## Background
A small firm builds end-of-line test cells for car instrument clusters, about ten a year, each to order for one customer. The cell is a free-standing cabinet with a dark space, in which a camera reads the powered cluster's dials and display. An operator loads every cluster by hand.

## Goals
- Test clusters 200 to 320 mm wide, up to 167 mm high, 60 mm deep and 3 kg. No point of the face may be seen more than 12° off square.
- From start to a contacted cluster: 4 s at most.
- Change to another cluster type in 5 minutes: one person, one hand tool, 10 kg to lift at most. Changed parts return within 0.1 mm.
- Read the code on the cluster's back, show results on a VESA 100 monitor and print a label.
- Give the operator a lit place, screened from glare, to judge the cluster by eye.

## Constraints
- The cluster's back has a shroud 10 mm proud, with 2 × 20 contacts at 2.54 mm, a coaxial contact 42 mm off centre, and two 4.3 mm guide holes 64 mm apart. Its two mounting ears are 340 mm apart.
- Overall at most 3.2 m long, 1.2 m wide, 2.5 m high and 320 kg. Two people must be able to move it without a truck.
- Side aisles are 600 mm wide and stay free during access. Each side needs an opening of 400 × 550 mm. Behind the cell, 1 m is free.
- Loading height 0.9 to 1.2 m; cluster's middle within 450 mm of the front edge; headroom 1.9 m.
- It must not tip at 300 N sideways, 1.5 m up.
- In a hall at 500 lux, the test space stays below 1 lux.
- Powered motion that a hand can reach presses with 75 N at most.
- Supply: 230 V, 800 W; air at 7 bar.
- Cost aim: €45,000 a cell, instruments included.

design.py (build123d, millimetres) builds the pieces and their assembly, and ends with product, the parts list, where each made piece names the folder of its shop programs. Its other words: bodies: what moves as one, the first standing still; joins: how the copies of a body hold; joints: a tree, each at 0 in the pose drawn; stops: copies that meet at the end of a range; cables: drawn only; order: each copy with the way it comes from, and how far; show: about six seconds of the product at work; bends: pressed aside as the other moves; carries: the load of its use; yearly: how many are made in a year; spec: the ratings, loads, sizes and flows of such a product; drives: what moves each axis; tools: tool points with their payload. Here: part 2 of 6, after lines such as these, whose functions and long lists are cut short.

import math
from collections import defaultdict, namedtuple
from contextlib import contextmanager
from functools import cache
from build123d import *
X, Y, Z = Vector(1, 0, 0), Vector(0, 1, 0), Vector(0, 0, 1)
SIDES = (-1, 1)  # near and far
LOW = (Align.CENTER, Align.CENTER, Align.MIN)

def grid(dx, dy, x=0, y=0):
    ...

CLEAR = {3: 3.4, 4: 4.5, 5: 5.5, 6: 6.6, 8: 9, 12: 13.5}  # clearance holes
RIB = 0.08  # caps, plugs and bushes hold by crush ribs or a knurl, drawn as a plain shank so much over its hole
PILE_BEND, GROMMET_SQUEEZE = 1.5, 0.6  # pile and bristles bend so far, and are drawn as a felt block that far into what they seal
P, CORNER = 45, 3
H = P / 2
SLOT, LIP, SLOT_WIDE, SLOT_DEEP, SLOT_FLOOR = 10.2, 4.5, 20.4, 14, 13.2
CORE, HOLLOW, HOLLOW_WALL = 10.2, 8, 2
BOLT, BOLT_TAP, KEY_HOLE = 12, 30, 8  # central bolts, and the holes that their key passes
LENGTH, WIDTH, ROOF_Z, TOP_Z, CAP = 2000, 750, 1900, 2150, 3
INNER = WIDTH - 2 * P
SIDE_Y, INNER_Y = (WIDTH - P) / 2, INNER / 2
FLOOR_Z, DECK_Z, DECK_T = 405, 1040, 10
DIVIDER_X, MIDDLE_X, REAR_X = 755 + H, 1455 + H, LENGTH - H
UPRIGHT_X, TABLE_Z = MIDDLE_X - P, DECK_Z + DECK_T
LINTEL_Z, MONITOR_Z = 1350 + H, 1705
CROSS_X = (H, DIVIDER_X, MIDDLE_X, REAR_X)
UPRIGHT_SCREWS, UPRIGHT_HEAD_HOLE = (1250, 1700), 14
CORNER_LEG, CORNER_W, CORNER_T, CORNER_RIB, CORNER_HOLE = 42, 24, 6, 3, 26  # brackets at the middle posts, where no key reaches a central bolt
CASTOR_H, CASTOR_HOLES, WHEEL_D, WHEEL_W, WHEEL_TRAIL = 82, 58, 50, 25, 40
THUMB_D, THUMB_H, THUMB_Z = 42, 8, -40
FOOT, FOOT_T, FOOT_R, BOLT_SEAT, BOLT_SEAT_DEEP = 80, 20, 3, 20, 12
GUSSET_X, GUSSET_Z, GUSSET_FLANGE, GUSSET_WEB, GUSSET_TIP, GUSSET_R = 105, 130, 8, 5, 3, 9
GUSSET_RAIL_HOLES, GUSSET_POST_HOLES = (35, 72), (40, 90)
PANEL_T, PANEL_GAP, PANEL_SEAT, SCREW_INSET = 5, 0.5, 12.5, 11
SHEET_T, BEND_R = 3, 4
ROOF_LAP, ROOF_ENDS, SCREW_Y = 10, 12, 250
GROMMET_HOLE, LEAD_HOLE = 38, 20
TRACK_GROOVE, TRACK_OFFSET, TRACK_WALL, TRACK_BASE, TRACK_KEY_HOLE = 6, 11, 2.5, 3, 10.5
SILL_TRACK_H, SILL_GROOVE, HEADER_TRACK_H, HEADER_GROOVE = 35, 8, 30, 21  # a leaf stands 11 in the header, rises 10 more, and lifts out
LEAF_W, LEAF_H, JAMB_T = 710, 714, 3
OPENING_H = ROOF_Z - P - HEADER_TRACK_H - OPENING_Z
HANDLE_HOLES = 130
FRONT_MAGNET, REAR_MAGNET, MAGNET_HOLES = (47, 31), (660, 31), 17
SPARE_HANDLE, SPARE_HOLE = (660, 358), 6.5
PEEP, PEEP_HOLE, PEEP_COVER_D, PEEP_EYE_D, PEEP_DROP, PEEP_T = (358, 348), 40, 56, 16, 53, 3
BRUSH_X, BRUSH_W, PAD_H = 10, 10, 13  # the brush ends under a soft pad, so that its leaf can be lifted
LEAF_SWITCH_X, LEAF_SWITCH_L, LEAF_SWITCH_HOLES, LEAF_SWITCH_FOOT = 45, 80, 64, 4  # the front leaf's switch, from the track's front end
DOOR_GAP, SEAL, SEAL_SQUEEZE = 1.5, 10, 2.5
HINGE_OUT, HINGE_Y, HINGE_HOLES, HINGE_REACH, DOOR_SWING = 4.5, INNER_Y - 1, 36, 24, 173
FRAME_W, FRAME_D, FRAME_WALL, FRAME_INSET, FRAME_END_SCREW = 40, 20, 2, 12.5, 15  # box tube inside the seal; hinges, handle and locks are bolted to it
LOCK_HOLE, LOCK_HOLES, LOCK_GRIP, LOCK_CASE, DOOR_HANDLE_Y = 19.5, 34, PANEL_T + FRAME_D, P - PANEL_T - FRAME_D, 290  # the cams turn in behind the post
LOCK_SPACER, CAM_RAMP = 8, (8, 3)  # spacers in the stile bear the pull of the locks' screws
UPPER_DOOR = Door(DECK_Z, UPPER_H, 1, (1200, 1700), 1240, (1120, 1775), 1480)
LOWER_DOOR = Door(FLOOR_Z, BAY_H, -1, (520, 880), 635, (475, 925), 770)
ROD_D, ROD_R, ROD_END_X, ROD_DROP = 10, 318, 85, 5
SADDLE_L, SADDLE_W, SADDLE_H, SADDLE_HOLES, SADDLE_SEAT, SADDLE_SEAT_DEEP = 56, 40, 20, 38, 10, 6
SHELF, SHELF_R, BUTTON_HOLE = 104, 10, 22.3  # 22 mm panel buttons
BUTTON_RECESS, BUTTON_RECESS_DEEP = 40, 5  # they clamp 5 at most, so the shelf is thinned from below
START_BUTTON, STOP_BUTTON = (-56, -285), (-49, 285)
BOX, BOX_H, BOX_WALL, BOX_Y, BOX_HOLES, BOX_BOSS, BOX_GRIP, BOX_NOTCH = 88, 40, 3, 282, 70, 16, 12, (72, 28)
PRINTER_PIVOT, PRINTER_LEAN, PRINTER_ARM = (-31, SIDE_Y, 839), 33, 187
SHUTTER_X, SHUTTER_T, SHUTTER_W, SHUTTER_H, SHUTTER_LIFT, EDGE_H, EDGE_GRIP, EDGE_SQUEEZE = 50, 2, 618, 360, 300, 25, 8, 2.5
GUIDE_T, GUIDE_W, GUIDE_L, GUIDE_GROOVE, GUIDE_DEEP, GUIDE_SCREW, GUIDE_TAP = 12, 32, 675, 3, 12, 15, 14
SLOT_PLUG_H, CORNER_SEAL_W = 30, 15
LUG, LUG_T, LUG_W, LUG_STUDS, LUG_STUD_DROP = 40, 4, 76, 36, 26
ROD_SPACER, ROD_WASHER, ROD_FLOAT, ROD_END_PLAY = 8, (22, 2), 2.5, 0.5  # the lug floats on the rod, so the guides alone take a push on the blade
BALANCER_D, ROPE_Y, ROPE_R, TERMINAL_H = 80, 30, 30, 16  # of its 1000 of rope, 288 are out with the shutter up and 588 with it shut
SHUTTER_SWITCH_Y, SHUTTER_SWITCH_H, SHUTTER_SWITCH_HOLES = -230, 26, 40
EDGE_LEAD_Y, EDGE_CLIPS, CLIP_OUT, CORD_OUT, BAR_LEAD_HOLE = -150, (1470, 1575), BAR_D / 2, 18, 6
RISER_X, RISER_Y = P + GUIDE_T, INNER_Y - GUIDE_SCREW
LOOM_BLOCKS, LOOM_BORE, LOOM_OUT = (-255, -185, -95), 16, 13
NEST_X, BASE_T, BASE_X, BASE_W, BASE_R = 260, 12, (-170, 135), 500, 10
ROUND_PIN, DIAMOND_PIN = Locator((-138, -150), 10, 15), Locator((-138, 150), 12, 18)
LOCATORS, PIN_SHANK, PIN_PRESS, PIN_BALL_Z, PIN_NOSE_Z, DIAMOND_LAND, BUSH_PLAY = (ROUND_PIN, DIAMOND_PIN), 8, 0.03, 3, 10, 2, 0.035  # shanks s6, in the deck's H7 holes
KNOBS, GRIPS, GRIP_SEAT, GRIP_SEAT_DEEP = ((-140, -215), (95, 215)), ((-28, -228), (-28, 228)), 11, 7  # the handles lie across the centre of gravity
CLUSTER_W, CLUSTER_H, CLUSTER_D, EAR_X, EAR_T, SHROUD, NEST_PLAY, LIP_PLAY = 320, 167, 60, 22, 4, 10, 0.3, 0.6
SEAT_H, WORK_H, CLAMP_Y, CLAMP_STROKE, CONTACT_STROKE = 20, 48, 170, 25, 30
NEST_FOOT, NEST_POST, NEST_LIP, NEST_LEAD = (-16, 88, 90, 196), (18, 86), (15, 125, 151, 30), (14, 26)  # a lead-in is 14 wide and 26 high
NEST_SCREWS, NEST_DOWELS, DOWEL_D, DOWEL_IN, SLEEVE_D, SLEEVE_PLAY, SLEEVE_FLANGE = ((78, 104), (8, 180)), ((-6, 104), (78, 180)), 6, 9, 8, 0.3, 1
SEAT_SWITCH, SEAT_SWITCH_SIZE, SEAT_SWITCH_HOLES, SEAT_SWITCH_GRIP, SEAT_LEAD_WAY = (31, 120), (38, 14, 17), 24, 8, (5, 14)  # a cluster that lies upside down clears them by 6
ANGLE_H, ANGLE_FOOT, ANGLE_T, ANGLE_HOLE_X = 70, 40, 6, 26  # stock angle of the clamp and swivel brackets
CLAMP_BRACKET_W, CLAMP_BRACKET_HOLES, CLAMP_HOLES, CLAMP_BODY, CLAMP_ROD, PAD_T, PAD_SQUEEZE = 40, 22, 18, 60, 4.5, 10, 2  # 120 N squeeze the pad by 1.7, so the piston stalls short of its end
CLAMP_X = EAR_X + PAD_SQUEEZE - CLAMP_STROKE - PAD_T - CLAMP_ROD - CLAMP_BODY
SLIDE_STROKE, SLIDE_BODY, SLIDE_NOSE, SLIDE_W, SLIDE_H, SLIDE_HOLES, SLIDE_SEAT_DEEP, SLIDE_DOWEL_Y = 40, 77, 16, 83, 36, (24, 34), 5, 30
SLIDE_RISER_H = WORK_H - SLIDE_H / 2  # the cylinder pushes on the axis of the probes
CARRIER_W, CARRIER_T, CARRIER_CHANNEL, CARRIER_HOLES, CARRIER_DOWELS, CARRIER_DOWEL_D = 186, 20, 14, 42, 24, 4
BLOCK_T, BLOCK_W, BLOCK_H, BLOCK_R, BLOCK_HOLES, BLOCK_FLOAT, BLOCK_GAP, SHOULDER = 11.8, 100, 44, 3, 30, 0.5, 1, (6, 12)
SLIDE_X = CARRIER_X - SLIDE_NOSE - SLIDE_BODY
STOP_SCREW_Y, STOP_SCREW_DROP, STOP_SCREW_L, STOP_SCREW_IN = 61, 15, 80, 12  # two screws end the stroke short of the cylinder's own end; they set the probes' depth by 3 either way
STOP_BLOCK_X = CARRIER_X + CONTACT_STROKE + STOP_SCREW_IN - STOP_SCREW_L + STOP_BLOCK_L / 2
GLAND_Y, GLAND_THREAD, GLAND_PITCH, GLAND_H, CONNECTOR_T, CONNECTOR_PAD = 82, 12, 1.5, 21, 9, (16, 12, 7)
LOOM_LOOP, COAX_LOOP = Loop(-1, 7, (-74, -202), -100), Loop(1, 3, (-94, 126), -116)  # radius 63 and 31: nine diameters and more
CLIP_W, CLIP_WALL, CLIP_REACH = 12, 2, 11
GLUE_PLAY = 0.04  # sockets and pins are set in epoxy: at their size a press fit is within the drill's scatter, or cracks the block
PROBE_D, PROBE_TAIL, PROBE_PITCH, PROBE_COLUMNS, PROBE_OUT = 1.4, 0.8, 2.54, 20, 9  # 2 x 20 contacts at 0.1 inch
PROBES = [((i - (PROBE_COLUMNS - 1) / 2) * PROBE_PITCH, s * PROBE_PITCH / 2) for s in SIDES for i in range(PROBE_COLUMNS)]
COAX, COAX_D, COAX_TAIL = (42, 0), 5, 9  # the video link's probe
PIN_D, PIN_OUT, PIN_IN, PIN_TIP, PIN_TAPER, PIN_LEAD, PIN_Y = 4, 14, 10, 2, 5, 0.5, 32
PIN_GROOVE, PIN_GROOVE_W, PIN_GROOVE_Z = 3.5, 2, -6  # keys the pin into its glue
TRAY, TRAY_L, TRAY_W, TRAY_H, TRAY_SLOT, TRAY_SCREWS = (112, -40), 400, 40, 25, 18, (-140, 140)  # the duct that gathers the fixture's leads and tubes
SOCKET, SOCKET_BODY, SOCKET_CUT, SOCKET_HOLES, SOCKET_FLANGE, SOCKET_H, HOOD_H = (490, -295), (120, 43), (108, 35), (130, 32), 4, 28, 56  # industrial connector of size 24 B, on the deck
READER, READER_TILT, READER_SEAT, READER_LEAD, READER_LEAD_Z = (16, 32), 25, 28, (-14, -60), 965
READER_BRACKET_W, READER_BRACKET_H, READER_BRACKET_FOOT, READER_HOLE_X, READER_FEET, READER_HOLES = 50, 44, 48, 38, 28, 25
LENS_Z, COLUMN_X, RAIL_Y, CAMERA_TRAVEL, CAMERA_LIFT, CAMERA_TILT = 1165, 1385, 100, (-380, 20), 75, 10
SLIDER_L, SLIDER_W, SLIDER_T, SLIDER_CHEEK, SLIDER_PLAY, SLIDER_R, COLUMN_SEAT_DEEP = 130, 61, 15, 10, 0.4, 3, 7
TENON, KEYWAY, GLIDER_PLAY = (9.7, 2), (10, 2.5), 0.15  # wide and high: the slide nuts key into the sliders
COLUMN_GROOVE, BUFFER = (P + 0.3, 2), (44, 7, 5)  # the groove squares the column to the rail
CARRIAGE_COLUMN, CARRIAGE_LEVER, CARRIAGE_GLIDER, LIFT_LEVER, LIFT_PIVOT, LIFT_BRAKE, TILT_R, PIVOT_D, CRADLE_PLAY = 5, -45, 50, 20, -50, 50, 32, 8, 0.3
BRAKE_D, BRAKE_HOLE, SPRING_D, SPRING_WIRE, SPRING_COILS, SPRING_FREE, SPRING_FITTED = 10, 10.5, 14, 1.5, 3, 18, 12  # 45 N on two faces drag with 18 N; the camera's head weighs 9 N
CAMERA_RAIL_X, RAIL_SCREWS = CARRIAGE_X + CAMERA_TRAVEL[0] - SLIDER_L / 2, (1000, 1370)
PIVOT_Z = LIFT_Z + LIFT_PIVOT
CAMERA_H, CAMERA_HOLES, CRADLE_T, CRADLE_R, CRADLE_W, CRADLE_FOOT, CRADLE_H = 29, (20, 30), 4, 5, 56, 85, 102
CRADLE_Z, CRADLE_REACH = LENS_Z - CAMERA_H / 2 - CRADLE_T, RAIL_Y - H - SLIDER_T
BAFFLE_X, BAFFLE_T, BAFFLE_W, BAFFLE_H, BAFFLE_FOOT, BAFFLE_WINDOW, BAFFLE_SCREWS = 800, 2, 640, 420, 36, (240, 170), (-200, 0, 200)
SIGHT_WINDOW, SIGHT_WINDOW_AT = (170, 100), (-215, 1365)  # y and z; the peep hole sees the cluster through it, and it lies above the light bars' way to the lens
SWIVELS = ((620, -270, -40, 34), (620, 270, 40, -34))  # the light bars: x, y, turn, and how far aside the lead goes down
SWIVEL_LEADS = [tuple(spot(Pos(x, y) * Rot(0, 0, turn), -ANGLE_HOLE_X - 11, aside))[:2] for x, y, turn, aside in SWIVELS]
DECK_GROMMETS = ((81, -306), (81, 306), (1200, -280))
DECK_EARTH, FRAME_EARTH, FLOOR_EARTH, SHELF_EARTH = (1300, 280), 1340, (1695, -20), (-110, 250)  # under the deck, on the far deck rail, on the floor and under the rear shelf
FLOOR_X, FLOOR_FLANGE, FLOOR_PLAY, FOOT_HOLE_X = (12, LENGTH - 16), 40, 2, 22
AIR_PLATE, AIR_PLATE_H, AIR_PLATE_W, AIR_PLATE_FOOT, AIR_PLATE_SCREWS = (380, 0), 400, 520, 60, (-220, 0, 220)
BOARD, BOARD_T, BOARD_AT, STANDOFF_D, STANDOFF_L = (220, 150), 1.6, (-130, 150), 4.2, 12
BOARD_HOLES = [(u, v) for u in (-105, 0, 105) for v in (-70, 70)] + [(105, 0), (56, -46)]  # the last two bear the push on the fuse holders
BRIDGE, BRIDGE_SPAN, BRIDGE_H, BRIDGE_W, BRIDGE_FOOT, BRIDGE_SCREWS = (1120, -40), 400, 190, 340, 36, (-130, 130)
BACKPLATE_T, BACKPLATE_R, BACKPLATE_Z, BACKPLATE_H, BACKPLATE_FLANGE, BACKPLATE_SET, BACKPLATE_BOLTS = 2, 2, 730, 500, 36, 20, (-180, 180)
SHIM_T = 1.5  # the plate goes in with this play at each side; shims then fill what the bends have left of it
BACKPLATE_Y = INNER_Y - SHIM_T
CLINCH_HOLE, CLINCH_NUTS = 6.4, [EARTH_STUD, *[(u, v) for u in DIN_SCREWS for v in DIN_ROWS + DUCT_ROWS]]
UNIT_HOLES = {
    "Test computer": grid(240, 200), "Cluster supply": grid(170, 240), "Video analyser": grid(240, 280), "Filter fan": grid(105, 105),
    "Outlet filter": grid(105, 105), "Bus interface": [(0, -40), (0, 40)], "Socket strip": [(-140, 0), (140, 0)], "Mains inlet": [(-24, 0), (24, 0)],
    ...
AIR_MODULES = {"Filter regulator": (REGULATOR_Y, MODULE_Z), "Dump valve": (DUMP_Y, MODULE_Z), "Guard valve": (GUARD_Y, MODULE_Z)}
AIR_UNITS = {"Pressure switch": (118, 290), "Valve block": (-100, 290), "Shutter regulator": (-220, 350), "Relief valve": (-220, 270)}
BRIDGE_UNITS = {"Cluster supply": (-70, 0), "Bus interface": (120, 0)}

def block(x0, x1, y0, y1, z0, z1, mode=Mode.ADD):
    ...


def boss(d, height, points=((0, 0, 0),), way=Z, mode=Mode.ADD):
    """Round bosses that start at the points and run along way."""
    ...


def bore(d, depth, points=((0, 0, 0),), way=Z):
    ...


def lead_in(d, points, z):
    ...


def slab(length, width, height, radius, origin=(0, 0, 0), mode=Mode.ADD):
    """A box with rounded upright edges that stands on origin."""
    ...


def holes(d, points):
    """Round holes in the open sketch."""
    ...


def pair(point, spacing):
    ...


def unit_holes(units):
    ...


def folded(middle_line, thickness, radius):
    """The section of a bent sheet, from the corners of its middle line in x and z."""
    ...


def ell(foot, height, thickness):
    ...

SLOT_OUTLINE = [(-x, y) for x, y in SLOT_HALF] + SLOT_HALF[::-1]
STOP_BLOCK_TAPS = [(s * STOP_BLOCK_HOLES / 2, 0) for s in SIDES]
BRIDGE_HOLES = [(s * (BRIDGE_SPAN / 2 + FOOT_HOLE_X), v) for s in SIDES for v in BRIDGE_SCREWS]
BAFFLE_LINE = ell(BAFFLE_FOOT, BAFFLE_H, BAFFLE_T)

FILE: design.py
@cache
def make_baffle():
    with BuildPart() as baffle:
        extrude(folded(BAFFLE_LINE, BAFFLE_T, BEND_R), BAFFLE_W / 2, both=True)
        with BuildSketch(Plane.YZ):
            with Locations((0, LENS_Z - TABLE_Z)):
                RectangleRounded(*BAFFLE_WINDOW, BASE_R)
            with Locations((SIGHT_WINDOW_AT[0], SIGHT_WINDOW_AT[1] - TABLE_Z)):
                RectangleRounded(*SIGHT_WINDOW, BASE_R)
        extrude(amount=BAFFLE_T, mode=Mode.SUBTRACT)
        bore(CLEAR[6], BAFFLE_T, [(FOOT_HOLE_X, y) for y in BAFFLE_SCREWS])
    return baffle.part


CRADLE_LINE = ell(CRADLE_FOOT, CRADLE_H, CRADLE_T)


@cache
def make_camera_cradle():
    reach = CAMERA_TILT - math.degrees(CRADLE_PLAY / TILT_R)
    with BuildPart() as cradle:
        extrude(folded(CRADLE_LINE, CRADLE_T, CRADLE_R), CRADLE_W / 2, both=True)
        with BuildSketch(Plane.YZ):
            with BuildLine(mode=Mode.PRIVATE) as swing:
                CenterArc((0, PIVOT_Z - CRADLE_Z), TILT_R, 90 - reach, 2 * reach)
            SlotArc(swing.wire(), CLEAR[6])  # the knob's stud stops at its ends
        extrude(amount=CRADLE_T, mode=Mode.SUBTRACT)
        bore(PIVOT_D + CRADLE_PLAY, CRADLE_T, [(0, 0, PIVOT_Z - CRADLE_Z)], X)
        bore(CLEAR[3], CRADLE_T, grid(*CAMERA_HOLES, CRADLE_REACH))
    return cradle.part


AIR_PLATE_LINE = ell(AIR_PLATE_FOOT, AIR_PLATE_H, SHEET_T)
BOARD_POSTS = [(BOARD_AT[0] + u, BOARD_AT[1] + v) for u, v in BOARD_HOLES]


@cache
def make_air_plate():
    with BuildPart() as plate:
        extrude(folded(AIR_PLATE_LINE, SHEET_T, BEND_R), AIR_PLATE_W / 2, both=True)
        bore(CLEAR[5], SHEET_T, [(AIR_PLATE_FOOT - FOOT_HOLE_X, v) for v in AIR_PLATE_SCREWS])
        bore(CLEAR[5], SHEET_T, [(0, y - u, z + v) for name, (y, z) in (AIR_MODULES | AIR_UNITS).items() for u, v in UNIT_HOLES[name]], X)
        bore(STANDOFF_D, SHEET_T, [(0, y, z) for y, z in BOARD_POSTS], X)
    return plate.part


BRIDGE_HALF = [(BRIDGE_SPAN / 2, BRIDGE_H - SHEET_T / 2), (BRIDGE_SPAN / 2, SHEET_T / 2), (BRIDGE_SPAN / 2 + BRIDGE_FOOT, SHEET_T / 2)]
BRIDGE_LINE = BRIDGE_HALF[::-1] + [(-x, z) for x, z in BRIDGE_HALF]


@cache
def make_instrument_shelf():
    with BuildPart() as shelf:
        extrude(folded(BRIDGE_LINE, SHEET_T, BEND_R), BRIDGE_W / 2, both=True)
        bore(CLEAR[5], SHEET_T, BRIDGE_HOLES)
        bore(CLEAR[5], SHEET_T, [(x, y, BRIDGE_H) for x, y in unit_holes(BRIDGE_UNITS)], -Z)
    return shelf.part


BACKPLATE_LINE = [(s * (BACKPLATE_Y - BACKPLATE_T / 2), z) for s, z in ((-1, -BACKPLATE_FLANGE), (-1, -BACKPLATE_T / 2), (1, -BACKPLATE_T / 2), (1, -BACKPLATE_FLANGE))]


@cache
def make_backplate():
    """Its face is z = 0, and the flanges point away from it."""
    with BuildPart() as plate:
        extrude(folded(BACKPLATE_LINE, BACKPLATE_T, BACKPLATE_R), BACKPLATE_H / 2, both=True)
        bore(CLINCH_HOLE, BACKPLATE_T, CLINCH_NUTS, -Z)
        for s in SIDES:
            bore(CLEAR[8], BACKPLATE_T, [(s * BACKPLATE_Y, v, -BACKPLATE_SET) for v in BACKPLATE_BOLTS], -s * X)
    return plate.part


@cache
def make_relay_board():
    """22 lamp channels, ignition and dimmer, speed and rev signals, fuel and temperature loads, current shunt and CAN terminator."""
    with BuildPart() as board:
        with BuildSketch():
            Rectangle(*BOARD)
            holes(3.2, BOARD_HOLES)
        extrude(amount=BOARD_T)
    return board.part


# ---------------------------------------------------------------- milled, turned and printed pieces

def on_deck(points):
    return [(NEST_X + x, y) for x, y in points]


DECK_SCREWS = [(x, s * SCREW_Y) for x in CROSS_X[:3] for s in SIDES]
BOX_SCREWS = [p for s in SIDES for p in pair((-BOX / 2, s * BOX_Y), BOX_HOLES)]
GUIDE_FEET = [(P + GUIDE_T / 2, s * RISER_Y) for s in SIDES]
DECK_M6 = on_deck(KNOBS) + [(BAFFLE_X + FOOT_HOLE_X, y) for y in BAFFLE_SCREWS] + [(x, y) for x, y, *_ in SWIVELS]
READER_SCREWS = pair((READER[0] - READER_HOLE_X, READER[1]), READER_FEET)
DECK_PINS, SOCKET_SCREWS = on_deck([k.point for k in LOCATORS]), grid(*SOCKET_HOLES, *SOCKET)
COUNTERSINK = 18  # ISO 10642 M8


@cache
def make_deck():
    """Runs out to the frame's sides between the posts, and forward as the button shelf."""
    shelf_y, rear = INNER_Y - PANEL_GAP, MIDDLE_X + H
    with BuildPart() as deck:
        with BuildSketch() as plan:
            with Locations(((rear - SHELF) / 2, 0)):
                Rectangle(rear + SHELF, 2 * shelf_y)
            with Locations(((P + MIDDLE_X - H) / 2, 0)):
                Rectangle(MIDDLE_X - H - P - 2 * PANEL_GAP, WIDTH)
            fillet(plan.vertices().group_by(Axis.X)[0], SHELF_R)
            fillet([v for v in plan.vertices() if abs(abs(v.Y) - shelf_y) < 0.01 and 0 < v.X < MIDDLE_X], CORNER + PANEL_GAP)
            holes(BUTTON_HOLE, [START_BUTTON, STOP_BUTTON])
            holes(GROMMET_HOLE, DECK_GROMMETS)
            holes(LEAD_HOLE, [*SWIVEL_LEADS, READER_LEAD])
            with Locations(SOCKET):
                RectangleRounded(*SOCKET_CUT, BEND_R, mode=Mode.SUBTRACT)
            holes(PIN_SHANK, DECK_PINS)
            holes(CLEAR[8], [(x, RAIL_Y) for x in RAIL_SCREWS])
            holes(CLEAR[5], GUIDE_FEET)
            holes(6, DECK_M6)
            holes(5, [*BOX_SCREWS, *READER_SCREWS, DECK_EARTH])
            holes(4, SOCKET_SCREWS)
        extrude(amount=DECK_T)
        with Locations(*[(x, y, DECK_T) for x, y in DECK_SCREWS]):
            CounterSinkHole(CLEAR[8] / 2, COUNTERSINK / 2, counter_sink_angle=90)
        lead_in(PIN_SHANK, DECK_PINS, DECK_T)
        bore(BUTTON_RECESS, BUTTON_RECESS_DEEP, [START_BUTTON, STOP_BUTTON])
    return deck.part


GUSSET_OUTLINE = [(0, 0), (GUSSET_X, 0), (GUSSET_X, GUSSET_TIP), (GUSSET_TIP, GUSSET_Z), (0, GUSSET_Z)]


@cache
def make_gusset():
    """Its web lies on z = 0; x runs along the rail and y down the leg."""
    with BuildPart() as gusset:
        with BuildSketch():
            Polygon(*GUSSET_OUTLINE, align=None)
        extrude(amount=P)
        slab(2 * GUSSET_X, 2 * GUSSET_Z, P, GUSSET_R, (GUSSET_FLANGE + GUSSET_X, GUSSET_FLANGE + GUSSET_Z, GUSSET_WEB), Mode.SUBTRACT)
        bore(CLEAR[8], GUSSET_FLANGE, [(x, 0, H) for x in GUSSET_RAIL_HOLES], Y)
        bore(CLEAR[8], GUSSET_FLANGE, [(0, y, H) for y in GUSSET_POST_HOLES], X)
    return gusset.part


FOOT_POST = (H - FOOT / 2, H - FOOT / 2)


@cache
def make_foot_plate():
    with BuildPart() as foot:
        slab(FOOT, FOOT, FOOT_T, FOOT_R)
        bore(CLEAR[12], FOOT_T, [FOOT_POST])
        bore(BOLT_SEAT, BOLT_SEAT_DEEP, [FOOT_POST])
        bore(6, FOOT_T, grid(CASTOR_HOLES, CASTOR_HOLES))
    return foot.part


@cache
def make_boom_saddle():
    with BuildPart() as saddle:
        slab(SADDLE_L, SADDLE_W, SADDLE_H, CORNER)
        with Locations(*[(s * SADDLE_HOLES / 2, 0, SADDLE_H) for s in SIDES]):
            CounterBoreHole(CLEAR[5] / 2, SADDLE_SEAT / 2, SADDLE_SEAT_DEEP)
        bore(5, SADDLE_H)
    return saddle.part


CLAMP_FEET = [p for s in SIDES for p in pair((CLAMP_X - ANGLE_HOLE_X, s * CLAMP_Y), CLAMP_BRACKET_HOLES)]
SLIDE_MIDDLE = SLIDE_X + SLIDE_BODY / 2
SLIDE_FEET, SLIDE_DOWELS = grid(*SLIDE_HOLES, SLIDE_MIDDLE), pair((SLIDE_MIDDLE, 0), 2 * SLIDE_DOWEL_Y)
NEST_FEET, NEST_PINS = ([(x, s * y) for s in SIDES for x, y in points] for points in (NEST_SCREWS, NEST_DOWELS))
SEAT_SWITCH_FEET = [p for s in SIDES for p in ((SEAT_SWITCH[0] + k * SEAT_SWITCH_HOLES / 2, s * SEAT_SWITCH[1]) for k in SIDES)]
TRAY_FEET = [(TRAY[0], TRAY[1] + v) for v in TRAY_SCREWS]
GRIP_SCREWS = [(x + s * HANDLE_HOLES / 2, y) for x, y in GRIPS for s in SIDES]
STOP_BLOCK_FEET = [(STOP_BLOCK_X + x, s * STOP_SCREW_Y) for s in SIDES for x, _ in STOP_BLOCK_TAPS]
CLIP_FEET = [(loop.clip[0], loop.clip[1] - CLIP_REACH) for loop in (LOOM_LOOP, COAX_LOOP)]


@cache
def make_fixture_base():
    with BuildPart() as base:
        with BuildSketch():
            with Locations((sum(BASE_X) / 2, 0)):
                RectangleRounded(BASE_X[1] - BASE_X[0], BASE_W, BASE_R)
            for locator in LOCATORS:
                holes(locator.bush, [locator.point])
            holes(CLEAR[6], [*KNOBS, *GRIP_SCREWS, *STOP_BLOCK_FEET])
            holes(DOWEL_D, NEST_PINS + SLIDE_DOWELS)
            holes(5, CLAMP_FEET + SLIDE_FEET + NEST_FEET + SEAT_SWITCH_FEET + TRAY_FEET + CLIP_FEET)
        extrude(amount=-BASE_T)
        for locator in LOCATORS:
            lead_in(locator.bush, [locator.point], 0)
        lead_in(DOWEL_D, NEST_PINS + SLIDE_DOWELS, 0)
        bore(GRIP_SEAT, GRIP_SEAT_DEEP, [(x, y, -BASE_T) for x, y in GRIP_SCREWS + STOP_BLOCK_FEET])
    return base.part


@cache
def make_far_nest():
    """A seat with two lips for the cluster's body, a post that its ear is clamped against, and a window for the seat switch."""
    x0, x1, y0, y1 = NEST_FOOT
    (post_t, post_h), (lip_t, lip_y0, lip_y1, lip_h), (lead, lead_h) = NEST_POST, NEST_LIP, NEST_LEAD
    face, side, (way_w, way_h) = EAR_X + EAR_T, CLUSTER_W / 2 + NEST_PLAY, SEAT_LEAD_WAY
    with BuildPart() as nest:
        slab(x1 - x0, y1 - y0, SEAT_H, CORNER, ((x0 + x1) / 2, (y0 + y1) / 2, 0))
        with BuildSketch(Plane.XZ.offset(-side)):
            Polygon((face, SEAT_H), (face + post_t, SEAT_H), (face + post_t, post_h), (face + lead, post_h), (face, post_h - lead_h), align=None)
        extrude(amount=y1 - side, dir=Y)
        with BuildSketch(Plane.YZ.offset(face)):
            Polygon((side, post_h - lead_h), (side + lead, post_h), (side, post_h), align=None)
        extrude(amount=post_t, mode=Mode.SUBTRACT)
        for x, way in ((-LIP_PLAY, -1), (CLUSTER_D + LIP_PLAY, 1)):
            with BuildSketch(Plane.XZ.offset(-lip_y0)):
                corners = [(0, 0), (lip_t, 0), (lip_t, lip_h), (lead, lip_h), (0, lip_h - lead_h)]
                Polygon(*[(x + way * u, SEAT_H + v) for u, v in corners][::way], align=None)
            extrude(amount=lip_y1 - lip_y0, dir=Y)
        slab(SEAT_SWITCH_SIZE[0] + 2, SEAT_SWITCH_SIZE[1] + 2, SEAT_H, 2, (*SEAT_SWITCH, 0), Mode.SUBTRACT)
        block(SEAT_SWITCH[0], x1, SEAT_SWITCH[1] - way_w / 2, SEAT_SWITCH[1] + way_w / 2, 0, way_h, Mode.SUBTRACT)
        bore(SLEEVE_D + SLEEVE_PLAY, SEAT_H, NEST_SCREWS)
        bore(DOWEL_D, SEAT_H, NEST_DOWELS)
    return nest.part


@cache
def make_near_nest():
    with BuildPart() as nest:
        add(make_far_nest())
        mirror(about=Plane.XZ, mode=Mode.REPLACE)
    return nest.part


@cache
def make_slide_riser():
    with BuildPart() as riser:
        slab(SLIDE_BODY, SLIDE_W, SLIDE_RISER_H, CORNER, (SLIDE_MIDDLE, 0, 0))
        bore(CLEAR[5], SLIDE_RISER_H, SLIDE_FEET)
        bore(DOWEL_D, SLIDE_RISER_H, SLIDE_DOWELS)
        lead_in(DOWEL_D, SLIDE_DOWELS, SLIDE_RISER_H)
    return riser.part


BLOCK_SCREWS = pair((0, 0), BLOCK_HOLES)
PINS, CARRIER_SCREWS, CARRIER_PINS, GLANDS = ([(s * spacing / 2, 0) for s in SIDES] for spacing in (2 * PIN_Y, CARRIER_HOLES, CARRIER_DOWELS, 2 * GLAND_Y))
STOP_SCREWS = [(s * STOP_SCREW_Y, -STOP_SCREW_DROP) for s in SIDES]

@cache
def make_probe_carrier():
    """Dowelled to the slide's front plate. The probes' connector lies in its channel, and a gland at each end of that grips a lead, so the block floats free of their pull."""
    with BuildPart() as carrier:
        slab(CARRIER_W, BLOCK_H, CARRIER_T, BLOCK_R)
        block(-CARRIER_W, CARRIER_W, -CARRIER_CHANNEL / 2, CARRIER_CHANNEL / 2, CARRIER_T - CARRIER_CHANNEL, CARRIER_T, Mode.SUBTRACT)
        bore(CLEAR[5], CARRIER_T, CARRIER_SCREWS)
        bore(CARRIER_DOWEL_D, CARRIER_T, CARRIER_PINS)
        bore(5, CARRIER_T, BLOCK_SCREWS)
        bore(6, CARRIER_T, STOP_SCREWS)
        bore(GLAND_THREAD, CARRIER_T, GLANDS)
    return carrier.part


@cache
def make_probe_block():
    """Floats on two shoulder screws. The stop screws hold its face just short of the connector's shroud, so the cluster takes only the probes' 60 N."""
    with BuildPart() as part:
        slab(BLOCK_W, BLOCK_H, BLOCK_T, BLOCK_R)
        bore(SHOULDER[0] + 2 * BLOCK_FLOAT, BLOCK_T, BLOCK_SCREWS)
        bore(PIN_D, BLOCK_T, PINS)
        lead_in(PIN_D, PINS, BLOCK_T)
        bore(COAX_D, BLOCK_T, [COAX])
        bore(PROBE_D, BLOCK_T, PROBES)
    return part.part


PIN_PROFILE = [(PIN_TIP / 2, PIN_OUT), ((PIN_D - GLUE_PLAY) / 2, PIN_OUT - PIN_TAPER), ((PIN_D - GLUE_PLAY) / 2, PIN_LEAD - PIN_IN), (PIN_D / 2 - PIN_LEAD, -PIN_IN)]


@cache
def make_guide_pin():
    with BuildPart() as pin:
        with BuildSketch(Plane.XZ):
            Polygon((0, PIN_OUT), (0, -PIN_IN), *PIN_PROFILE[::-1], align=None)
            with Locations((PIN_GROOVE / 2, PIN_GROOVE_Z)):
                Rectangle(PIN_D, PIN_GROOVE_W, align=Align.MIN, mode=Mode.SUBTRACT)
        revolve(axis=Axis.Z)
    return pin.part


def slider(lever_x):
    """A saddle that rides on a face of the profile at z = 0, between two cheeks."""
    with BuildPart() as part:
        slab(SLIDER_L, SLIDER_W, SLIDER_T + SLIDER_CHEEK, SLIDER_R, (0, 0, -SLIDER_CHEEK))
        block(-SLIDER_L, SLIDER_L, -H - SLIDER_PLAY / 2, H + SLIDER_PLAY / 2, -SLIDER_CHEEK, 0, Mode.SUBTRACT)
        block(-SLIDER_L, SLIDER_L, -KEYWAY[0] / 2, KEYWAY[0] / 2, 0, KEYWAY[1], Mode.SUBTRACT)
        bore(CLEAR[8], SLIDER_T, [(lever_x, 0)])
    return part.part


@cache
def make_camera_carriage():
    with BuildPart() as carriage:
        add(slider(CARRIAGE_LEVER))
        bore(CLEAR[12], SLIDER_T, [(CARRIAGE_COLUMN, 0)])
        bore(BOLT_SEAT, COLUMN_SEAT_DEEP, [(CARRIAGE_COLUMN, 0)])
        bore(CLEAR[8], SLIDER_T, [(CARRIAGE_GLIDER, 0)])
        block(CARRIAGE_COLUMN - COLUMN_GROOVE[0] / 2, CARRIAGE_COLUMN + COLUMN_GROOVE[0] / 2, -SLIDER_W, SLIDER_W, SLIDER_T - COLUMN_GROOVE[1], SLIDER_T, Mode.SUBTRACT)
    return carriage.part


@cache
def make_height_slide():
    with BuildPart() as slide:
        add(slider(LIFT_LEVER))
        bore(6, SLIDER_T, [(LIFT_PIVOT, 0), (LIFT_PIVOT + TILT_R, 0)])
        bore(BRAKE_HOLE, SLIDER_T, [(LIFT_BRAKE, 0)])
    return slide.part


@cache
def make_brake_spring():
    return sleeve(SPRING_D, SPRING_D - 2 * SPRING_WIRE, SPRING_FITTED)


@cache
def make_button_box():
    """Open toward the deck at z = 0; the notch in its rear wall passes the lead."""
    screws = [(0, s * BOX_HOLES / 2, -BOX_H) for s in SIDES]
    with BuildPart() as box:
        slab(BOX, BOX, BOX_H, CORNER, (0, 0, -BOX_H))
        slab(BOX - 2 * BOX_WALL, BOX - 2 * BOX_WALL, BOX_H, 1, (0, 0, BOX_WALL - BOX_H), Mode.SUBTRACT)
        block(0, BOX, -BOX_NOTCH[0] / 2, BOX_NOTCH[0] / 2, -BOX_NOTCH[1], 0, Mode.SUBTRACT)
        boss(BOX_BOSS, BOX_H, screws)
        bore(CLEAR[5], BOX_H, screws)
        bore(SADDLE_SEAT, BOX_H - BOX_GRIP, screws)
    return box.part


# ---------------------------------------------------------------- standard fasteners

CAP_HEAD = {4: (7, 4, 3), 5: (8.5, 5, 4), 6: (10, 6, 5), 8: (13, 8, 6), 12: (18, 12, 10)}  # ISO 4762: across, high, key
BUTTON_HEAD = {3: (5.7, 1.65, 2), 4: (7.6, 2.2, 2.5), 5: (9.5, 2.75, 3), 6: (10.5, 3.3, 4), 8: (14, 4.4, 5)}  # ISO 7380
NUT = {4: (7, 3.2), 5: (8, 4.7), 6: (10, 5.2), 16: (24, 8), 22: (27, 5)}  # across flats, high
LOCK_NUT, THIN_NUT_H = {4: 5, 5: 6.2}, 3  # ISO 10511: high over the insert; ISO 4035 M6
SHOULDER_SCREWS = {"6x12": (*SHOULDER, 5, 8, 4.5, 6), "6x3": (SHOULDER[0], PEEP_T + 0.5, 4, 12, 2.5, 3.4), "8x4": (PIVOT_D, CRADLE_T + CRADLE_PLAY, 6, 11, 4.5, 6),
                   "10x25": (BRAKE_D, SLIDER_T + SPRING_FITTED - TENON[1], 8, 13, 7, 30)}  # shoulder, its length, thread, its length, height of the head, grams
DOWEL_PINS = {"Nest dowel": (DOWEL_D, 24), "Slide dowel": (DOWEL_D, 45), "Carrier dowel": (CARRIER_DOWEL_D, 12)}  # ISO 2338, m6


def hexagon(flats, height, z=0, mode=Mode.ADD):
    with BuildSketch(Plane.XY.offset(z)) as plan:
        RegularPolygon(flats / 2, 6, major_radius=False)
    extrude(plan.sketch, height, mode=mode)


def screw(d, length, head, top, key):
    """head: its outline from the shank out and up, as radius and height."""
    with BuildPart() as part:
        with BuildSketch(Plane.XZ):
            Polygon((0, -length), (d / 2 - 0.6, -length), (d / 2, 0.6 - length), *head, (0, top), align=None)
        revolve(axis=Axis.Z)
        hexagon(key, -0.5 * (top - head[0][1]), top, Mode.SUBTRACT)
    return part.part


@cache
def make_cap_screw(d, length):
    across, high, key = CAP_HEAD[d]
    return screw(d, length, [(d / 2, 0), (across / 2, 0), (across / 2, 0.9 * high), (0.44 * across, high)], high, key)


@cache
def make_button_screw(d, length):
    across, high, key = BUTTON_HEAD[d]
    return screw(d, length, [(d / 2, 0), (across / 2, 0), (across / 2, 0.15 * high), (0.4 * across, 0.6 * high), (0.22 * across, high)], high, key)


@cache
def make_countersunk_screw():
    return screw(8, 20, [(4, -4.96), (8.96, 0)], 0, 5)


@cache
def make_central_bolt():
    """Its low head and its neck slide in the slot of the next profile."""
    return screw(BOLT, BOLT_TAP - 2, [(BOLT / 2, -LIP - 0.5), (4.9, -LIP - 0.5), (4.9, 0), (9.5, 0), (9.5, 3), (7, 5.5)], 5.5, 6)


@cache
def make_shoulder_screw(size):
    """The shoulder stands on z = 0."""
    shoulder, high, d, length, head, _ = SHOULDER_SCREWS[size]
    across = max(shoulder + 4, 2 * d)
    return screw(d, length, [(d / 2, 0), (shoulder / 2, 0), (shoulder / 2, high), (across / 2, high), (across / 2, high + head)], high + head, 3 if d < 8 else 5)


@cache
def make_dowel(name):
    d, length = DOWEL_PINS[name]
    with BuildPart() as pin:
        boss(d, length)
        chamfer(pin.edges().filter_by(GeomType.CIRCLE), d / 10)
    return pin.part


@cache
def make_nut(d):
    with BuildPart() as nut:
        hexagon(*NUT[d])
        bore(d, NUT[d][1])
    return nut.part


@cache
def make_thin_nut():
    with BuildPart() as nut:
        hexagon(NUT[6][0], THIN_NUT_H)
        bore(6, THIN_NUT_H)
    return nut.part


@cache
def make_lock_nut(d):
    with BuildPart() as nut:
        add(make_nut(d))
        boss(NUT[d][0] - 0.5, LOCK_NUT[d])
        bore(d, LOCK_NUT[d])
    return nut.part


@cache
def make_clinch_nut():
    with BuildPart() as nut:
        boss(8.7, 2)
        boss(CLINCH_HOLE, 0.9, way=-Z)
        bore(5, 3, [(0, 0, -1)])
    return nut.part


@cache
def make_twist_key():
    """Lies in a slot at the end of a beam, whose end face is z = 0; its head runs in the post's slot."""
    with BuildPart() as key:
        block(12.5, 17.9, -10.1, 10.1, -LIP - 5.5, 15)
        for s in SIDES:
            block(0, H, *sorted((s * 5, s * H)), -LIP, 0, Mode.SUBTRACT)
    return key.part


def hammer_head(z):
    """What turns a quarter under the lips, whose underside lies at z."""
    with BuildPart() as head:
        with BuildSketch(Plane.YZ):
            Polygon((-9.75, z), (-9.75, z - 3.5), (-7.25, z - 6), (7.25, z - 6), (9.75, z - 3.5), (9.75, z), align=None)
        extrude(amount=4.9, both=True)
        with BuildSketch(Plane.XY.offset(z)) as plan:
            Rectangle(9.8, 19.5)
            fillet([v for v in plan.vertices() if v.X * v.Y > 0], 4.4)
        extrude(amount=-6, mode=Mode.INTERSECT)
        with BuildSketch(Plane.XY.offset(z)) as neck:
            Rectangle(9.8, 9.8)
            fillet([v for v in neck.vertices() if v.X * v.Y > 0], 4.4)
        extrude(amount=-z or 2.5)
    return head.part


@cache
def make_hammer_nut(d):
    """Its spring stands on the slot's floor and presses it against the lips, so it stays where it is set, also in an upright slot."""
    with BuildPart() as nut:
        add(hammer_head(0))
        bore(d, 10, [(0, 0, -7)])
        add(sleeve(9.6, 8.6, SLOT_DEEP - LIP - 6).moved(Pos(0, 0, LIP - SLOT_DEEP)))
    return nut.part


def slot_block():
    """Locks in the slot by a quarter turn, and stands on the profile's face; the panel lies against its +y side."""
    with BuildPart() as part:
        add(hammer_head(-LIP))
        block(-11, 11, -9, PANEL_SEAT, 0, 19)
    return part.part


@cache
def make_panel_block():
    with BuildPart() as part:
        add(slot_block())
        bore(5, 12, [(0, PANEL_SEAT, SCREW_INSET)], -Y)
    return part.part


@cache
def make_panel_magnet():
    with BuildPart() as part:
        add(slot_block())
        block(-11, 11, PANEL_SEAT - 1, PANEL_SEAT, 0, 19, Mode.SUBTRACT)
    return part.part


@cache
def make_tie_block():
    with BuildPart() as part:
        add(hammer_head(-LIP))
        block(-11, 11, -6, 6, 0, 13)
        bore(7, 12, [(0, -6, 7.5)], Y)
    return part.part


@cache
def make_loom_block():
    """Holds a loom along the slot."""
    with BuildPart() as part:
        add(hammer_head(-LIP))
        block(-6, 6, -11, 11, 0, LOOM_OUT + 11)
        bore(LOOM_BORE, 12, [(-6, 0, LOOM_OUT)], X)
    return part.part


@cache
def make_cable_clip():
    with BuildPart() as clip:
        slab(12, 14, 1, 1)
        block(-3, 3, -3.5, 3.5, 0, CLIP_OUT + 3.5)
        bore(3.4, 12, [(-6, 0, CLIP_OUT)], X)
    return clip.part


@cache
def make_lead_clip(d):
    """Its lead runs along x, and its screw draws it shut."""
    with BuildPart() as clip:
        boss(d + 2 * CLIP_WALL, CLIP_W, [(-CLIP_W / 2, 0, d / 2 + CLIP_WALL)], X)
        block(-CLIP_W / 2, CLIP_W / 2, -CLIP_REACH - CLIP_W / 2, 0, 0, CLIP_WALL)
        bore(d, CLIP_W, [(-CLIP_W / 2, 0, d / 2 + CLIP_WALL)], X)
        bore(CLEAR[5], CLIP_WALL, [(0, -CLIP_REACH)])
    return clip.part


@cache
def make_gland(d):
    """Drawn tightened on its lead, with seal and dome nut in one"""
    with BuildPart() as gland:
        boss(15, GLAND_H)
        fillet(gland.edges().group_by(Axis.Z)[-1], 3.5)
        hexagon(15, 4)
        hexagon(15, 8, 8)
        boss(GLAND_THREAD, CARRIER_T - CARRIER_CHANNEL, way=-Z)
        bore(9, CARRIER_T - CARRIER_CHANNEL, way=-Z)
        bore(d, GLAND_H)
    return gland.part


@cache
def make_cable_saddle():
    with BuildPart() as saddle:
        block(-4, 4, -9.5, 9.5, 0, 20)
        block(-4, 4, -8, 8, 1.5, 18.5, Mode.SUBTRACT)
    return saddle.part


@cache
def make_corner_bracket():
    """Its legs run along x and z, with a rib at each side."""
    with BuildPart() as bracket:
        with BuildSketch(Plane.XZ):
            Polygon((0, 0), (CORNER_LEG, 0), (CORNER_LEG, CORNER_T), (CORNER_T, CORNER_LEG), (0, CORNER_LEG), align=None)
        extrude(amount=CORNER_W / 2, both=True)
        block(CORNER_T, CORNER_LEG, CORNER_RIB - CORNER_W / 2, CORNER_W / 2 - CORNER_RIB, CORNER_T, CORNER_LEG, Mode.SUBTRACT)
        bore(CLEAR[8], CORNER_T, [(CORNER_HOLE, 0, 0)])
        bore(CLEAR[8], CORNER_T, [(0, 0, CORNER_HOLE)], X)
    return bracket.part


@cache
def make_strike_plate():
    with BuildPart() as plate:
        block(-15, 15, PANEL_SEAT - 1, PANEL_SEAT, 3, 19)
    return plate.part


def slot_slider(tenon_h):
    """Its shoulders lie on z = 0, under the slot's lips."""
    with BuildPart() as nut:
        with BuildSketch(Plane.YZ):
            Polygon((-7.5, 0), (-7.5, -5), (-5, -7.5), (5, -7.5), (7.5, -5), (7.5, 0), align=None)
            Rectangle(TENON[0], tenon_h, align=LOW[1:])
        extrude(amount=11, both=True)
        bore(8, 16, [(0, 0, -8)])
    return nut.part


@cache
def make_slide_nut():
    return slot_slider(LIP + TENON[1])


GLIDER_H = GLIDER_PLAY + LIP + KEYWAY[1]


@cache
def make_slot_glider():
    """Screwed tight to the carriage, it still runs free under the lips, and keeps the carriage from tipping."""
    return slot_slider(GLIDER_H)


def sleeve(outside, inside, length):
    with BuildPart() as part:
        boss(outside, length)
        if inside:
            bore(inside, length)
    return part.part


@cache
def make_rail_spacer():
    return sleeve(8, CLEAR[4], ROD_DROP)


@cache
def make_wide_washer():
    return sleeve(18, 6.4, 1.6)


@cache
def make_rod_washer():
    return sleeve(ROD_WASHER[0], CLEAR[6], ROD_WASHER[1])


@cache
def make_rod_spacer():
    return sleeve(ROD_SPACER, 6.2, LUG_T + ROD_END_PLAY)


@cache
def make_washer():
    return sleeve(10, 5.3, 1)


@cache
def make_contact_washer():
    return sleeve(14, 5.3, 1)


@cache
def make_lead_bush():
    return sleeve(KEY_HOLE + RIB, 5.5, P - 2 * LIP)


@cache
def make_standoff():
    return sleeve(STANDOFF_D, 3, STANDOFF_L)


@cache
def make_clinch_stud():
    return sleeve(4, 0, 12)


@cache
def make_lock_spacer():
    return sleeve(LOCK_SPACER, 5.3, FRAME_D - FRAME_WALL)


@cache
def make_locating_bush(locator):
    return sleeve(locator.bush, locator.pin + BUSH_PLAY, BASE_T)


def ball_pin(d):
    """Stands on z = 0. It meets its bush on a narrow band of a ball, so it can't jam when the fixture is lifted askew."""
    neck, shank = d / 2 - 0.3, (PIN_SHANK + PIN_PRESS) / 2
    band = math.sqrt(d * d / 4 - neck * neck)
    with BuildPart() as pin:
        with BuildSketch(Plane.XZ):
            with BuildLine():
                Polyline((neck, PIN_BALL_Z + band), (d / 2 - 3, PIN_NOSE_Z), (0, PIN_NOSE_Z), (0, 1 - DECK_T), (shank - 1, 1 - DECK_T),
                         (shank, 2 - DECK_T), (shank, 0), (neck, 0), (neck, PIN_BALL_Z - band))
                ThreePointArc((neck, PIN_BALL_Z - band), (d / 2, PIN_BALL_Z), (neck, PIN_BALL_Z + band))
            make_face()
        revolve(axis=Axis.Z)
    return pin.part


@cache
def make_round_pin():
    return ball_pin(ROUND_PIN.pin)


@cache
def make_diamond_pin():
    """Its lands lie across the line of centres, y, and leave 0.1 either way along it."""
    r, land = DIAMOND_PIN.pin / 2, DIAMOND_LAND / 2
    with BuildPart() as pin:
        add(ball_pin(DIAMOND_PIN.pin))
        with BuildSketch():
            Rectangle(4 * r, 4 * r)
            Polygon((r + 1, 0), (r, land), (0, PIN_SHANK / 2), (-r, land), (-r - 1, 0), (-r, -land), (0, -PIN_SHANK / 2), (r, -land), align=None, mode=Mode.SUBTRACT)
        extrude(amount=PIN_NOSE_Z, mode=Mode.SUBTRACT)
    return pin.part


@cache
def make_nest_sleeve():
    """Takes the screw's force past the nylon."""
    with BuildPart() as part:
        boss(SLEEVE_D, SEAT_H)
        boss(SLEEVE_D + 5, SLEEVE_FLANGE, [(0, 0, SEAT_H)])
        bore(CLEAR[5], SEAT_H + SLEEVE_FLANGE)
    return part.part


@cache
def make_backplate_shim():
    with BuildPart() as shim:
        slab(28, 28, SHIM_T, 2)
        bore(CLEAR[8], SHIM_T)
        block(-15, 0, -CLEAR[8] / 2, CLEAR[8] / 2, 0, SHIM_T, Mode.SUBTRACT)
    return shim.part


@cache
def make_rope_terminal():
    with BuildPart() as terminal:
        hexagon(7, 4)
        boss(4.5, TERMINAL_H)
        boss(4, 12, way=-Z)
    return terminal.part


@cache
def make_end_cap():
    with BuildPart() as cap:
        slab(P, P, CAP, CORNER)
        chamfer(cap.edges().group_by(Axis.Z)[-1], 1)
        boss(CORE + RIB, 10, way=-Z)
    return cap.part


@cache
def make_hole_plug():
    with BuildPart() as plug:
        boss(9, 1)
        boss(SPARE_HOLE + RIB, PANEL_T, way=-Z)
    return plug.part


def grommet(hole):
    with BuildPart() as part:
        boss(hole + 8, 2)
        boss(hole + GROMMET_SQUEEZE, 10, way=-Z)
        bore(hole - 4, 12, [(0, 0, -10)])
    return part.part


@cache
def make_cable_grommet():
    return grommet(GROMMET_HOLE)


@cache
def make_lead_grommet():
    return grommet(LEAD_HOLE)


@cache
def make_bar_grommet():
    with BuildPart() as part:
        boss(BAR_LEAD_HOLE + 4, 1.5)
        boss(BAR_LEAD_HOLE + GROMMET_SQUEEZE, 4, way=-Z)
        bore(3, 5.5, [(0, 0, -4)])
    return part.part


@cache
def make_star_knob():
    with BuildPart() as knob:
        boss(12, 10)
        with BuildSketch(Plane.XY.offset(10)):
            Circle(16)
            with PolarLocations(19, 7):
                Circle(5.5, mode=Mode.SUBTRACT)
        extrude(amount=10)
        boss(6, 20, way=-Z)
    return knob.part


@cache
def make_clamping_lever():
    with BuildPart() as lever:
        boss(13.5, 7)
        boss(17.5, 24, [(0, 0, 7)])
        with BuildSketch(Plane.XZ):
            Polygon((0, 17), (63, 36), (63, 43), (0, 30), align=None)
        extrude(amount=5, both=True)
        boss(8, 25, way=-Z)
    return lever.part


# ---------------------------------------------------------------- bought fittings

@cache
def make_castor_plate():
    """Levelling castor; the plate's top is z = 0."""
    with BuildPart() as plate:
        slab(73, 73, -6, 6)
        boss(56, 6, [(0, 0, -6)], -Z)
        boss(20, 18, way=-Z)
        boss(28, 3, [(0, 0, -18)], -Z)
        bore(CLEAR[6], 6, grid(CASTOR_HOLES, CASTOR_HOLES), -Z)
    return plate.part


AXLE = (WHEEL_TRAIL, 0, WHEEL_D / 2 - CASTOR_H)


@cache
def make_castor_body():
    """With its fork; the pad and the thumb wheel that screws it down are drawn fixed, with the pad up"""
    with BuildPart() as body:
        with BuildSketch(Plane.XZ):
            Polygon((0, -12.1), (0, -32), (33, -32), (33, -22), (28, -12.1), align=None)
            Polygon((0, -32), (0, -58), (9, -58), (9, -32), align=None)
            Polygon((0, -58), (0, -77), (31, -77), (31, -66), (22, -58), align=None)
        revolve(axis=Axis.Z)
        with BuildSketch(Plane.XZ):
            Polygon((-4, -20), (-4, -34), (30, -63), (50, -63), (52, -52), (46, -32), (30, -20), align=None)
            with Locations(AXLE[::2]):
                Circle(12)
        extrude(amount=20, both=True)
        bore(WHEEL_D + 4, WHEEL_W + 1, [Vector(AXLE) - Y * (WHEEL_W + 1) / 2], Y)
        boss(8, 40, [Vector(AXLE) - Y * 20], Y)
        boss(14, 2, [Vector(AXLE) + Y * y for y in (-22, 20)], Y)
        bore(20.2, 6, [(0, 0, -12)], -Z)
        bore(28.4, 3.3, [(0, 0, -17.9)], -Z)
        add(sleeve(THUMB_D + 1, 18, THUMB_H).moved(Pos(0, 0, THUMB_Z)), mode=Mode.SUBTRACT)
    return body.part


@cache
def make_castor_thumb_wheel():
    with BuildPart() as wheel:
        with BuildSketch(Plane.XY.offset(THUMB_Z)):
            Circle(THUMB_D / 2)
            with PolarLocations(THUMB_D / 2, 16):
                Circle(2.5, mode=Mode.SUBTRACT)
            Circle(9, mode=Mode.SUBTRACT)
        extrude(amount=THUMB_H)
    return wheel.part


@cache
def make_castor_wheel():
    with BuildPart() as wheel:
        boss(WHEEL_D - 12, WHEEL_W, [Vector(AXLE) - Y * WHEEL_W / 2], Y)
        bore(8.1, WHEEL_W, [Vector(AXLE) - Y * WHEEL_W / 2], Y)
    return wheel.part


@cache
def make_castor_tyre():
    with BuildPart() as tyre:
        boss(WHEEL_D, WHEEL_W, [Vector(AXLE) - Y * WHEEL_W / 2], Y)
        fillet(tyre.edges().filter_by(GeomType.CIRCLE), 2.5)
        bore(WHEEL_D - 12, WHEEL_W, [Vector(AXLE) - Y * WHEEL_W / 2], Y)
    return tyre.part


@cache
def make_bow_handle():
    with BuildPart() as handle:
        with BuildSketch(Plane.YZ) as side:
            Polygon((-84, 0), (-55, 0), (-55, 37), (55, 37), (55, 0), (84, 0), (84, 10), (62, 50), (-62, 50), (-84, 10), align=None)
            fillet([v for v in side.vertices() if v.Y > 30], 7)
        extrude(amount=7, both=True)
        fillet([e for e in handle.edges() if abs(e.center().X) > 6.9 and e.center().Z > 1], 2.5)
        bore(6, 12, pair((0, 0), HANDLE_HOLES))
    return handle.part


def strip(x, y, z):
    with BuildPart() as part:
        Box(x, y, z, align=LOW)
    return part.part


@cache
def make_jamb_seal():
    return strip(JAMB_T + PILE_BEND, 8, OPENING_H)


@cache
def make_brush_seal():
    return strip(BRUSH_W, 2 * TRACK_OFFSET - PANEL_T + PILE_BEND, OPENING_H - 1 - PAD_H)


@cache
def make_pile_pad():
    return strip(2 * BRUSH_W, 2 * TRACK_OFFSET - PANEL_T + 2 * PILE_BEND, PAD_H + PILE_BEND)


@cache
def make_leaf_stop():
    return strip(20, TRACK_GROOVE, SILL_GROOVE)


@cache
def make_header_stop():
    return strip(20, TRACK_GROOVE, HEADER_GROOVE)


@cache
def make_connector_pad():
    return strip(*CONNECTOR_PAD)


@cache
def make_slide_buffer():
    return strip(*BUFFER)


@cache
def make_corner_seal():
    """Sticks on the post, and is pressed by the guide: it closes the slit at the post's rounded corner."""
    return strip(CORNER_SEAL_W, SEAL, LINTEL_Z - H - TABLE_Z)


@cache
def make_slot_plug():
    """Keeps light from passing a beam's end in the post's slot, which opens toward +y."""
    with BuildPart() as plug:
        with BuildSketch():
            Polygon(*SLOT_OUTLINE, align=None)
        extrude(amount=SLOT_PLUG_H)
    return plug.part


@cache
def make_shutter_seal():
    return strip(SHUTTER_X - P + PILE_BEND, INNER - 2 * GUIDE_W, 12)


@cache
def make_edge_trim():
    """Sits on the backplate's upper edge, y = 0, where the cables cross it."""
    with BuildPart() as trim:
        block(-INNER_Y + 10, INNER_Y - 10, -4.5, 1.5, -BACKPLATE_T - 1.5, 1.5)
        block(-INNER_Y, INNER_Y, -5, 0, -BACKPLATE_T, 0, Mode.SUBTRACT)
    return trim.part


@cache
def make_sensing_edge():
    with BuildPart() as edge:
        with BuildSketch(Plane.XZ):
            RectangleRounded(10, EDGE_H, 3, align=(Align.CENTER, Align.MIN))
            with Locations((0, EDGE_H)):
                Rectangle(SHUTTER_T, 2 * EDGE_GRIP, mode=Mode.SUBTRACT)
            with Locations((0, 8)):
                SlotOverall(11, 6, rotation=90, mode=Mode.SUBTRACT)
        extrude(amount=INNER_Y - GUIDE_W - 0.5, both=True)
    return edge.part


def door_seal(d):
    with BuildPart() as seal:
        with BuildSketch():
            Rectangle(INNER, d.height)
            Rectangle(INNER - 2 * SEAL, d.height - 2 * SEAL, mode=Mode.SUBTRACT)
        extrude(amount=SEAL)
    return seal.part


@cache
def make_upper_door_seal():
    return door_seal(UPPER_DOOR)


@cache
def make_lower_door_seal():
    return door_seal(LOWER_DOOR)


@cache
def make_leaf_magnet():
    with BuildPart() as magnet:
        slab(14, 30, 14, 2)
        bore(4, 10, pair((0, 0), MAGNET_HOLES))
    return magnet.part


@cache
def make_front_leaf_switch():
    """Its foot stands on the sill track; the case looks out toward +y, at the leaf's magnet."""
    with BuildPart() as switch:
        slab(LEAF_SWITCH_L, 28, LEAF_SWITCH_FOOT, 2, (0, -8, 0))
        slab(LEAF_SWITCH_L, 13.5, 40, 2, (0, -15.25, 0))
        bore(CLEAR[5], LEAF_SWITCH_FOOT, [(s * LEAF_SWITCH_HOLES / 2, 0) for s in SIDES])
    return switch.part


@cache
def make_rear_leaf_switch():
    with BuildPart() as switch:
        slab(80, 25, 12, 2, (-24, 0, 0))
        block(-5, 5, -12.5, 12.5, -1.8, 0)  # keys into the slot
        bore(CLEAR[5], 14, [(0, 0, -2)])
    return switch.part


@cache
def make_shutter_switch():
    """Stands on the lintel, and senses the magnet through the aluminium blade."""
    with BuildPart() as switch:
        slab(32, 60, SHUTTER_SWITCH_H, 2, (H - 16, 0, 0))
        with Locations(*[(x, y, SHUTTER_SWITCH_H) for x, y in pair((0, 0), SHUTTER_SWITCH_HOLES)]):
            CounterBoreHole(CLEAR[5] / 2, 4.6, SHUTTER_SWITCH_H - 12)
    return switch.part


@cache
def make_seat_switch():
    length, width, height = SEAT_SWITCH_SIZE
    with BuildPart() as switch:
        slab(length, width, height, 2)
        with Locations(*[(s * SEAT_SWITCH_HOLES / 2, 0, height) for s in SIDES]):
            CounterBoreHole(CLEAR[5] / 2, 4.6, height - SEAT_SWITCH_GRIP)
        boss(6, SEAT_H)
        fillet(switch.edges().group_by(Axis.Z)[-1], 2)
    return switch.part


def hinge_leaf(side):
    """The pin's axis is z; side 1 lies on the post and carries the pin, side -1 on the door."""
    with BuildPart() as part:
        block(-HINGE_OUT, 2.5 - HINGE_OUT, *sorted((0, side * (HINGE_REACH + 11))), -30, 30)
        for z0, z1 in ((-30, -15), (15, 30)) if side < 0 else ((-15, 15),):
            block(-5, 5, -4.6, 4.6, z0 - 0.1, z1 + 0.1, Mode.SUBTRACT)
        for z0, z1 in ((-30, -15.1), (15.1, 30)) if side > 0 else ((-15, 15),):
            boss(8.6, z1 - z0, [(0, 0, z0)])
        boss(4 if side > 0 else 4.1, 60, [(0, 0, -30)], mode=Mode.ADD if side > 0 else Mode.SUBTRACT)
        reach = SIDE_Y - HINGE_Y if side > 0 else -HINGE_REACH
        bore(CLEAR[5], 3, [(-HINGE_OUT, reach, s * HINGE_HOLES / 2) for s in SIDES], X)
    return part.part


@cache
def make_hinge_post_leaf():
    return hinge_leaf(1)


@cache
def make_hinge_door_leaf():
    return hinge_leaf(-1)


@cache
def make_lock_case():
    """It stands on the stile's inner face, z = 0; its barrel passes stile and sheet."""
    with BuildPart() as case:
        slab(30, LOCK_HOLES + 12, -LOCK_CASE, 4)
        boss(19, LOCK_GRIP + 1)
        bore(12.1, LOCK_CASE + LOCK_GRIP, [(0, 0, -LOCK_CASE)])
        bore(5, 13, pair((0, 0), LOCK_HOLES), -Z)
        bore(15.2, 1.1, [(0, 0, LOCK_GRIP + 1)], -Z)
    return case.part


@cache
def make_lock_cam():
    face, (ramp_w, ramp_h) = -LOCK_CASE - 0.1, CAM_RAMP
    half = [(11, face - 6), (11, face - ramp_h), (11 - ramp_w, face)]  # the ramps draw the door in against its seal
    with BuildPart() as cam:
        with BuildSketch(Plane.YZ.offset(-9)):
            Polygon(*half, *[(-y, z) for y, z in half[::-1]], align=None)
        extrude(amount=52)
        boss(12, LOCK_GRIP - face + 4, [(0, 0, face - 4)])
        boss(15, 1, [(0, 0, LOCK_GRIP)])
        block(-4, 4, -1, 1, LOCK_GRIP - 11, LOCK_GRIP + 1, Mode.SUBTRACT)
    return cam.part


ARM_WAY = Vector(-math.sin(math.radians(PRINTER_LEAN)), 0, -math.cos(math.radians(PRINTER_LEAN)))
JOINT_SCREW, JOINT_GRIP = (-PRINTER_PIVOT[0] - 11, 0, 8), 5


@cache
def make_pivot_joint():
    """Locked at the printer's lean. Tenons square it to the post's slot and to the arm, which a central bolt draws against it."""
    with BuildPart() as joint:
        with BuildSketch(Plane.XZ):
            Circle(H)
            Rectangle(-PRINTER_PIVOT[0], P, align=(Align.MIN, Align.CENTER))
            with Locations(Rot(0, 0, -90 - PRINTER_LEAN)):
                Rectangle(H, P, align=(Align.MIN, Align.CENTER))
        extrude(amount=H, both=True)
        with BuildSketch(Plane(ARM_WAY * H, Y, ARM_WAY)):
            with GridLocations(0, P - LIP, 1, 2):
                Rectangle(10, LIP)
        extrude(amount=4)
        block(-PRINTER_PIVOT[0], 1.8 - PRINTER_PIVOT[0], -5, 5, -H, H)
        bore(CLEAR[12], JOINT_GRIP, [ARM_WAY * H], -ARM_WAY)
        bore(BOLT_SEAT, 2 * P, [ARM_WAY * (H - JOINT_GRIP)], -ARM_WAY)
        bore(CLEAR[8], 13, [JOINT_SCREW], X)
        bore(UPRIGHT_HEAD_HOLE, 2 * P, [JOINT_SCREW], -X)
        for s in SIDES:
            bore(20, 1.5, [(0, s * H, 0)], -s * Y)
    return joint.part


# ---------------------------------------------------------------- air cylinders, drawn with the rod in

def sensor_groove(y, z0, z1):
    block(-2.5, 2.5, y - 4, y, z0, z1, Mode.SUBTRACT)
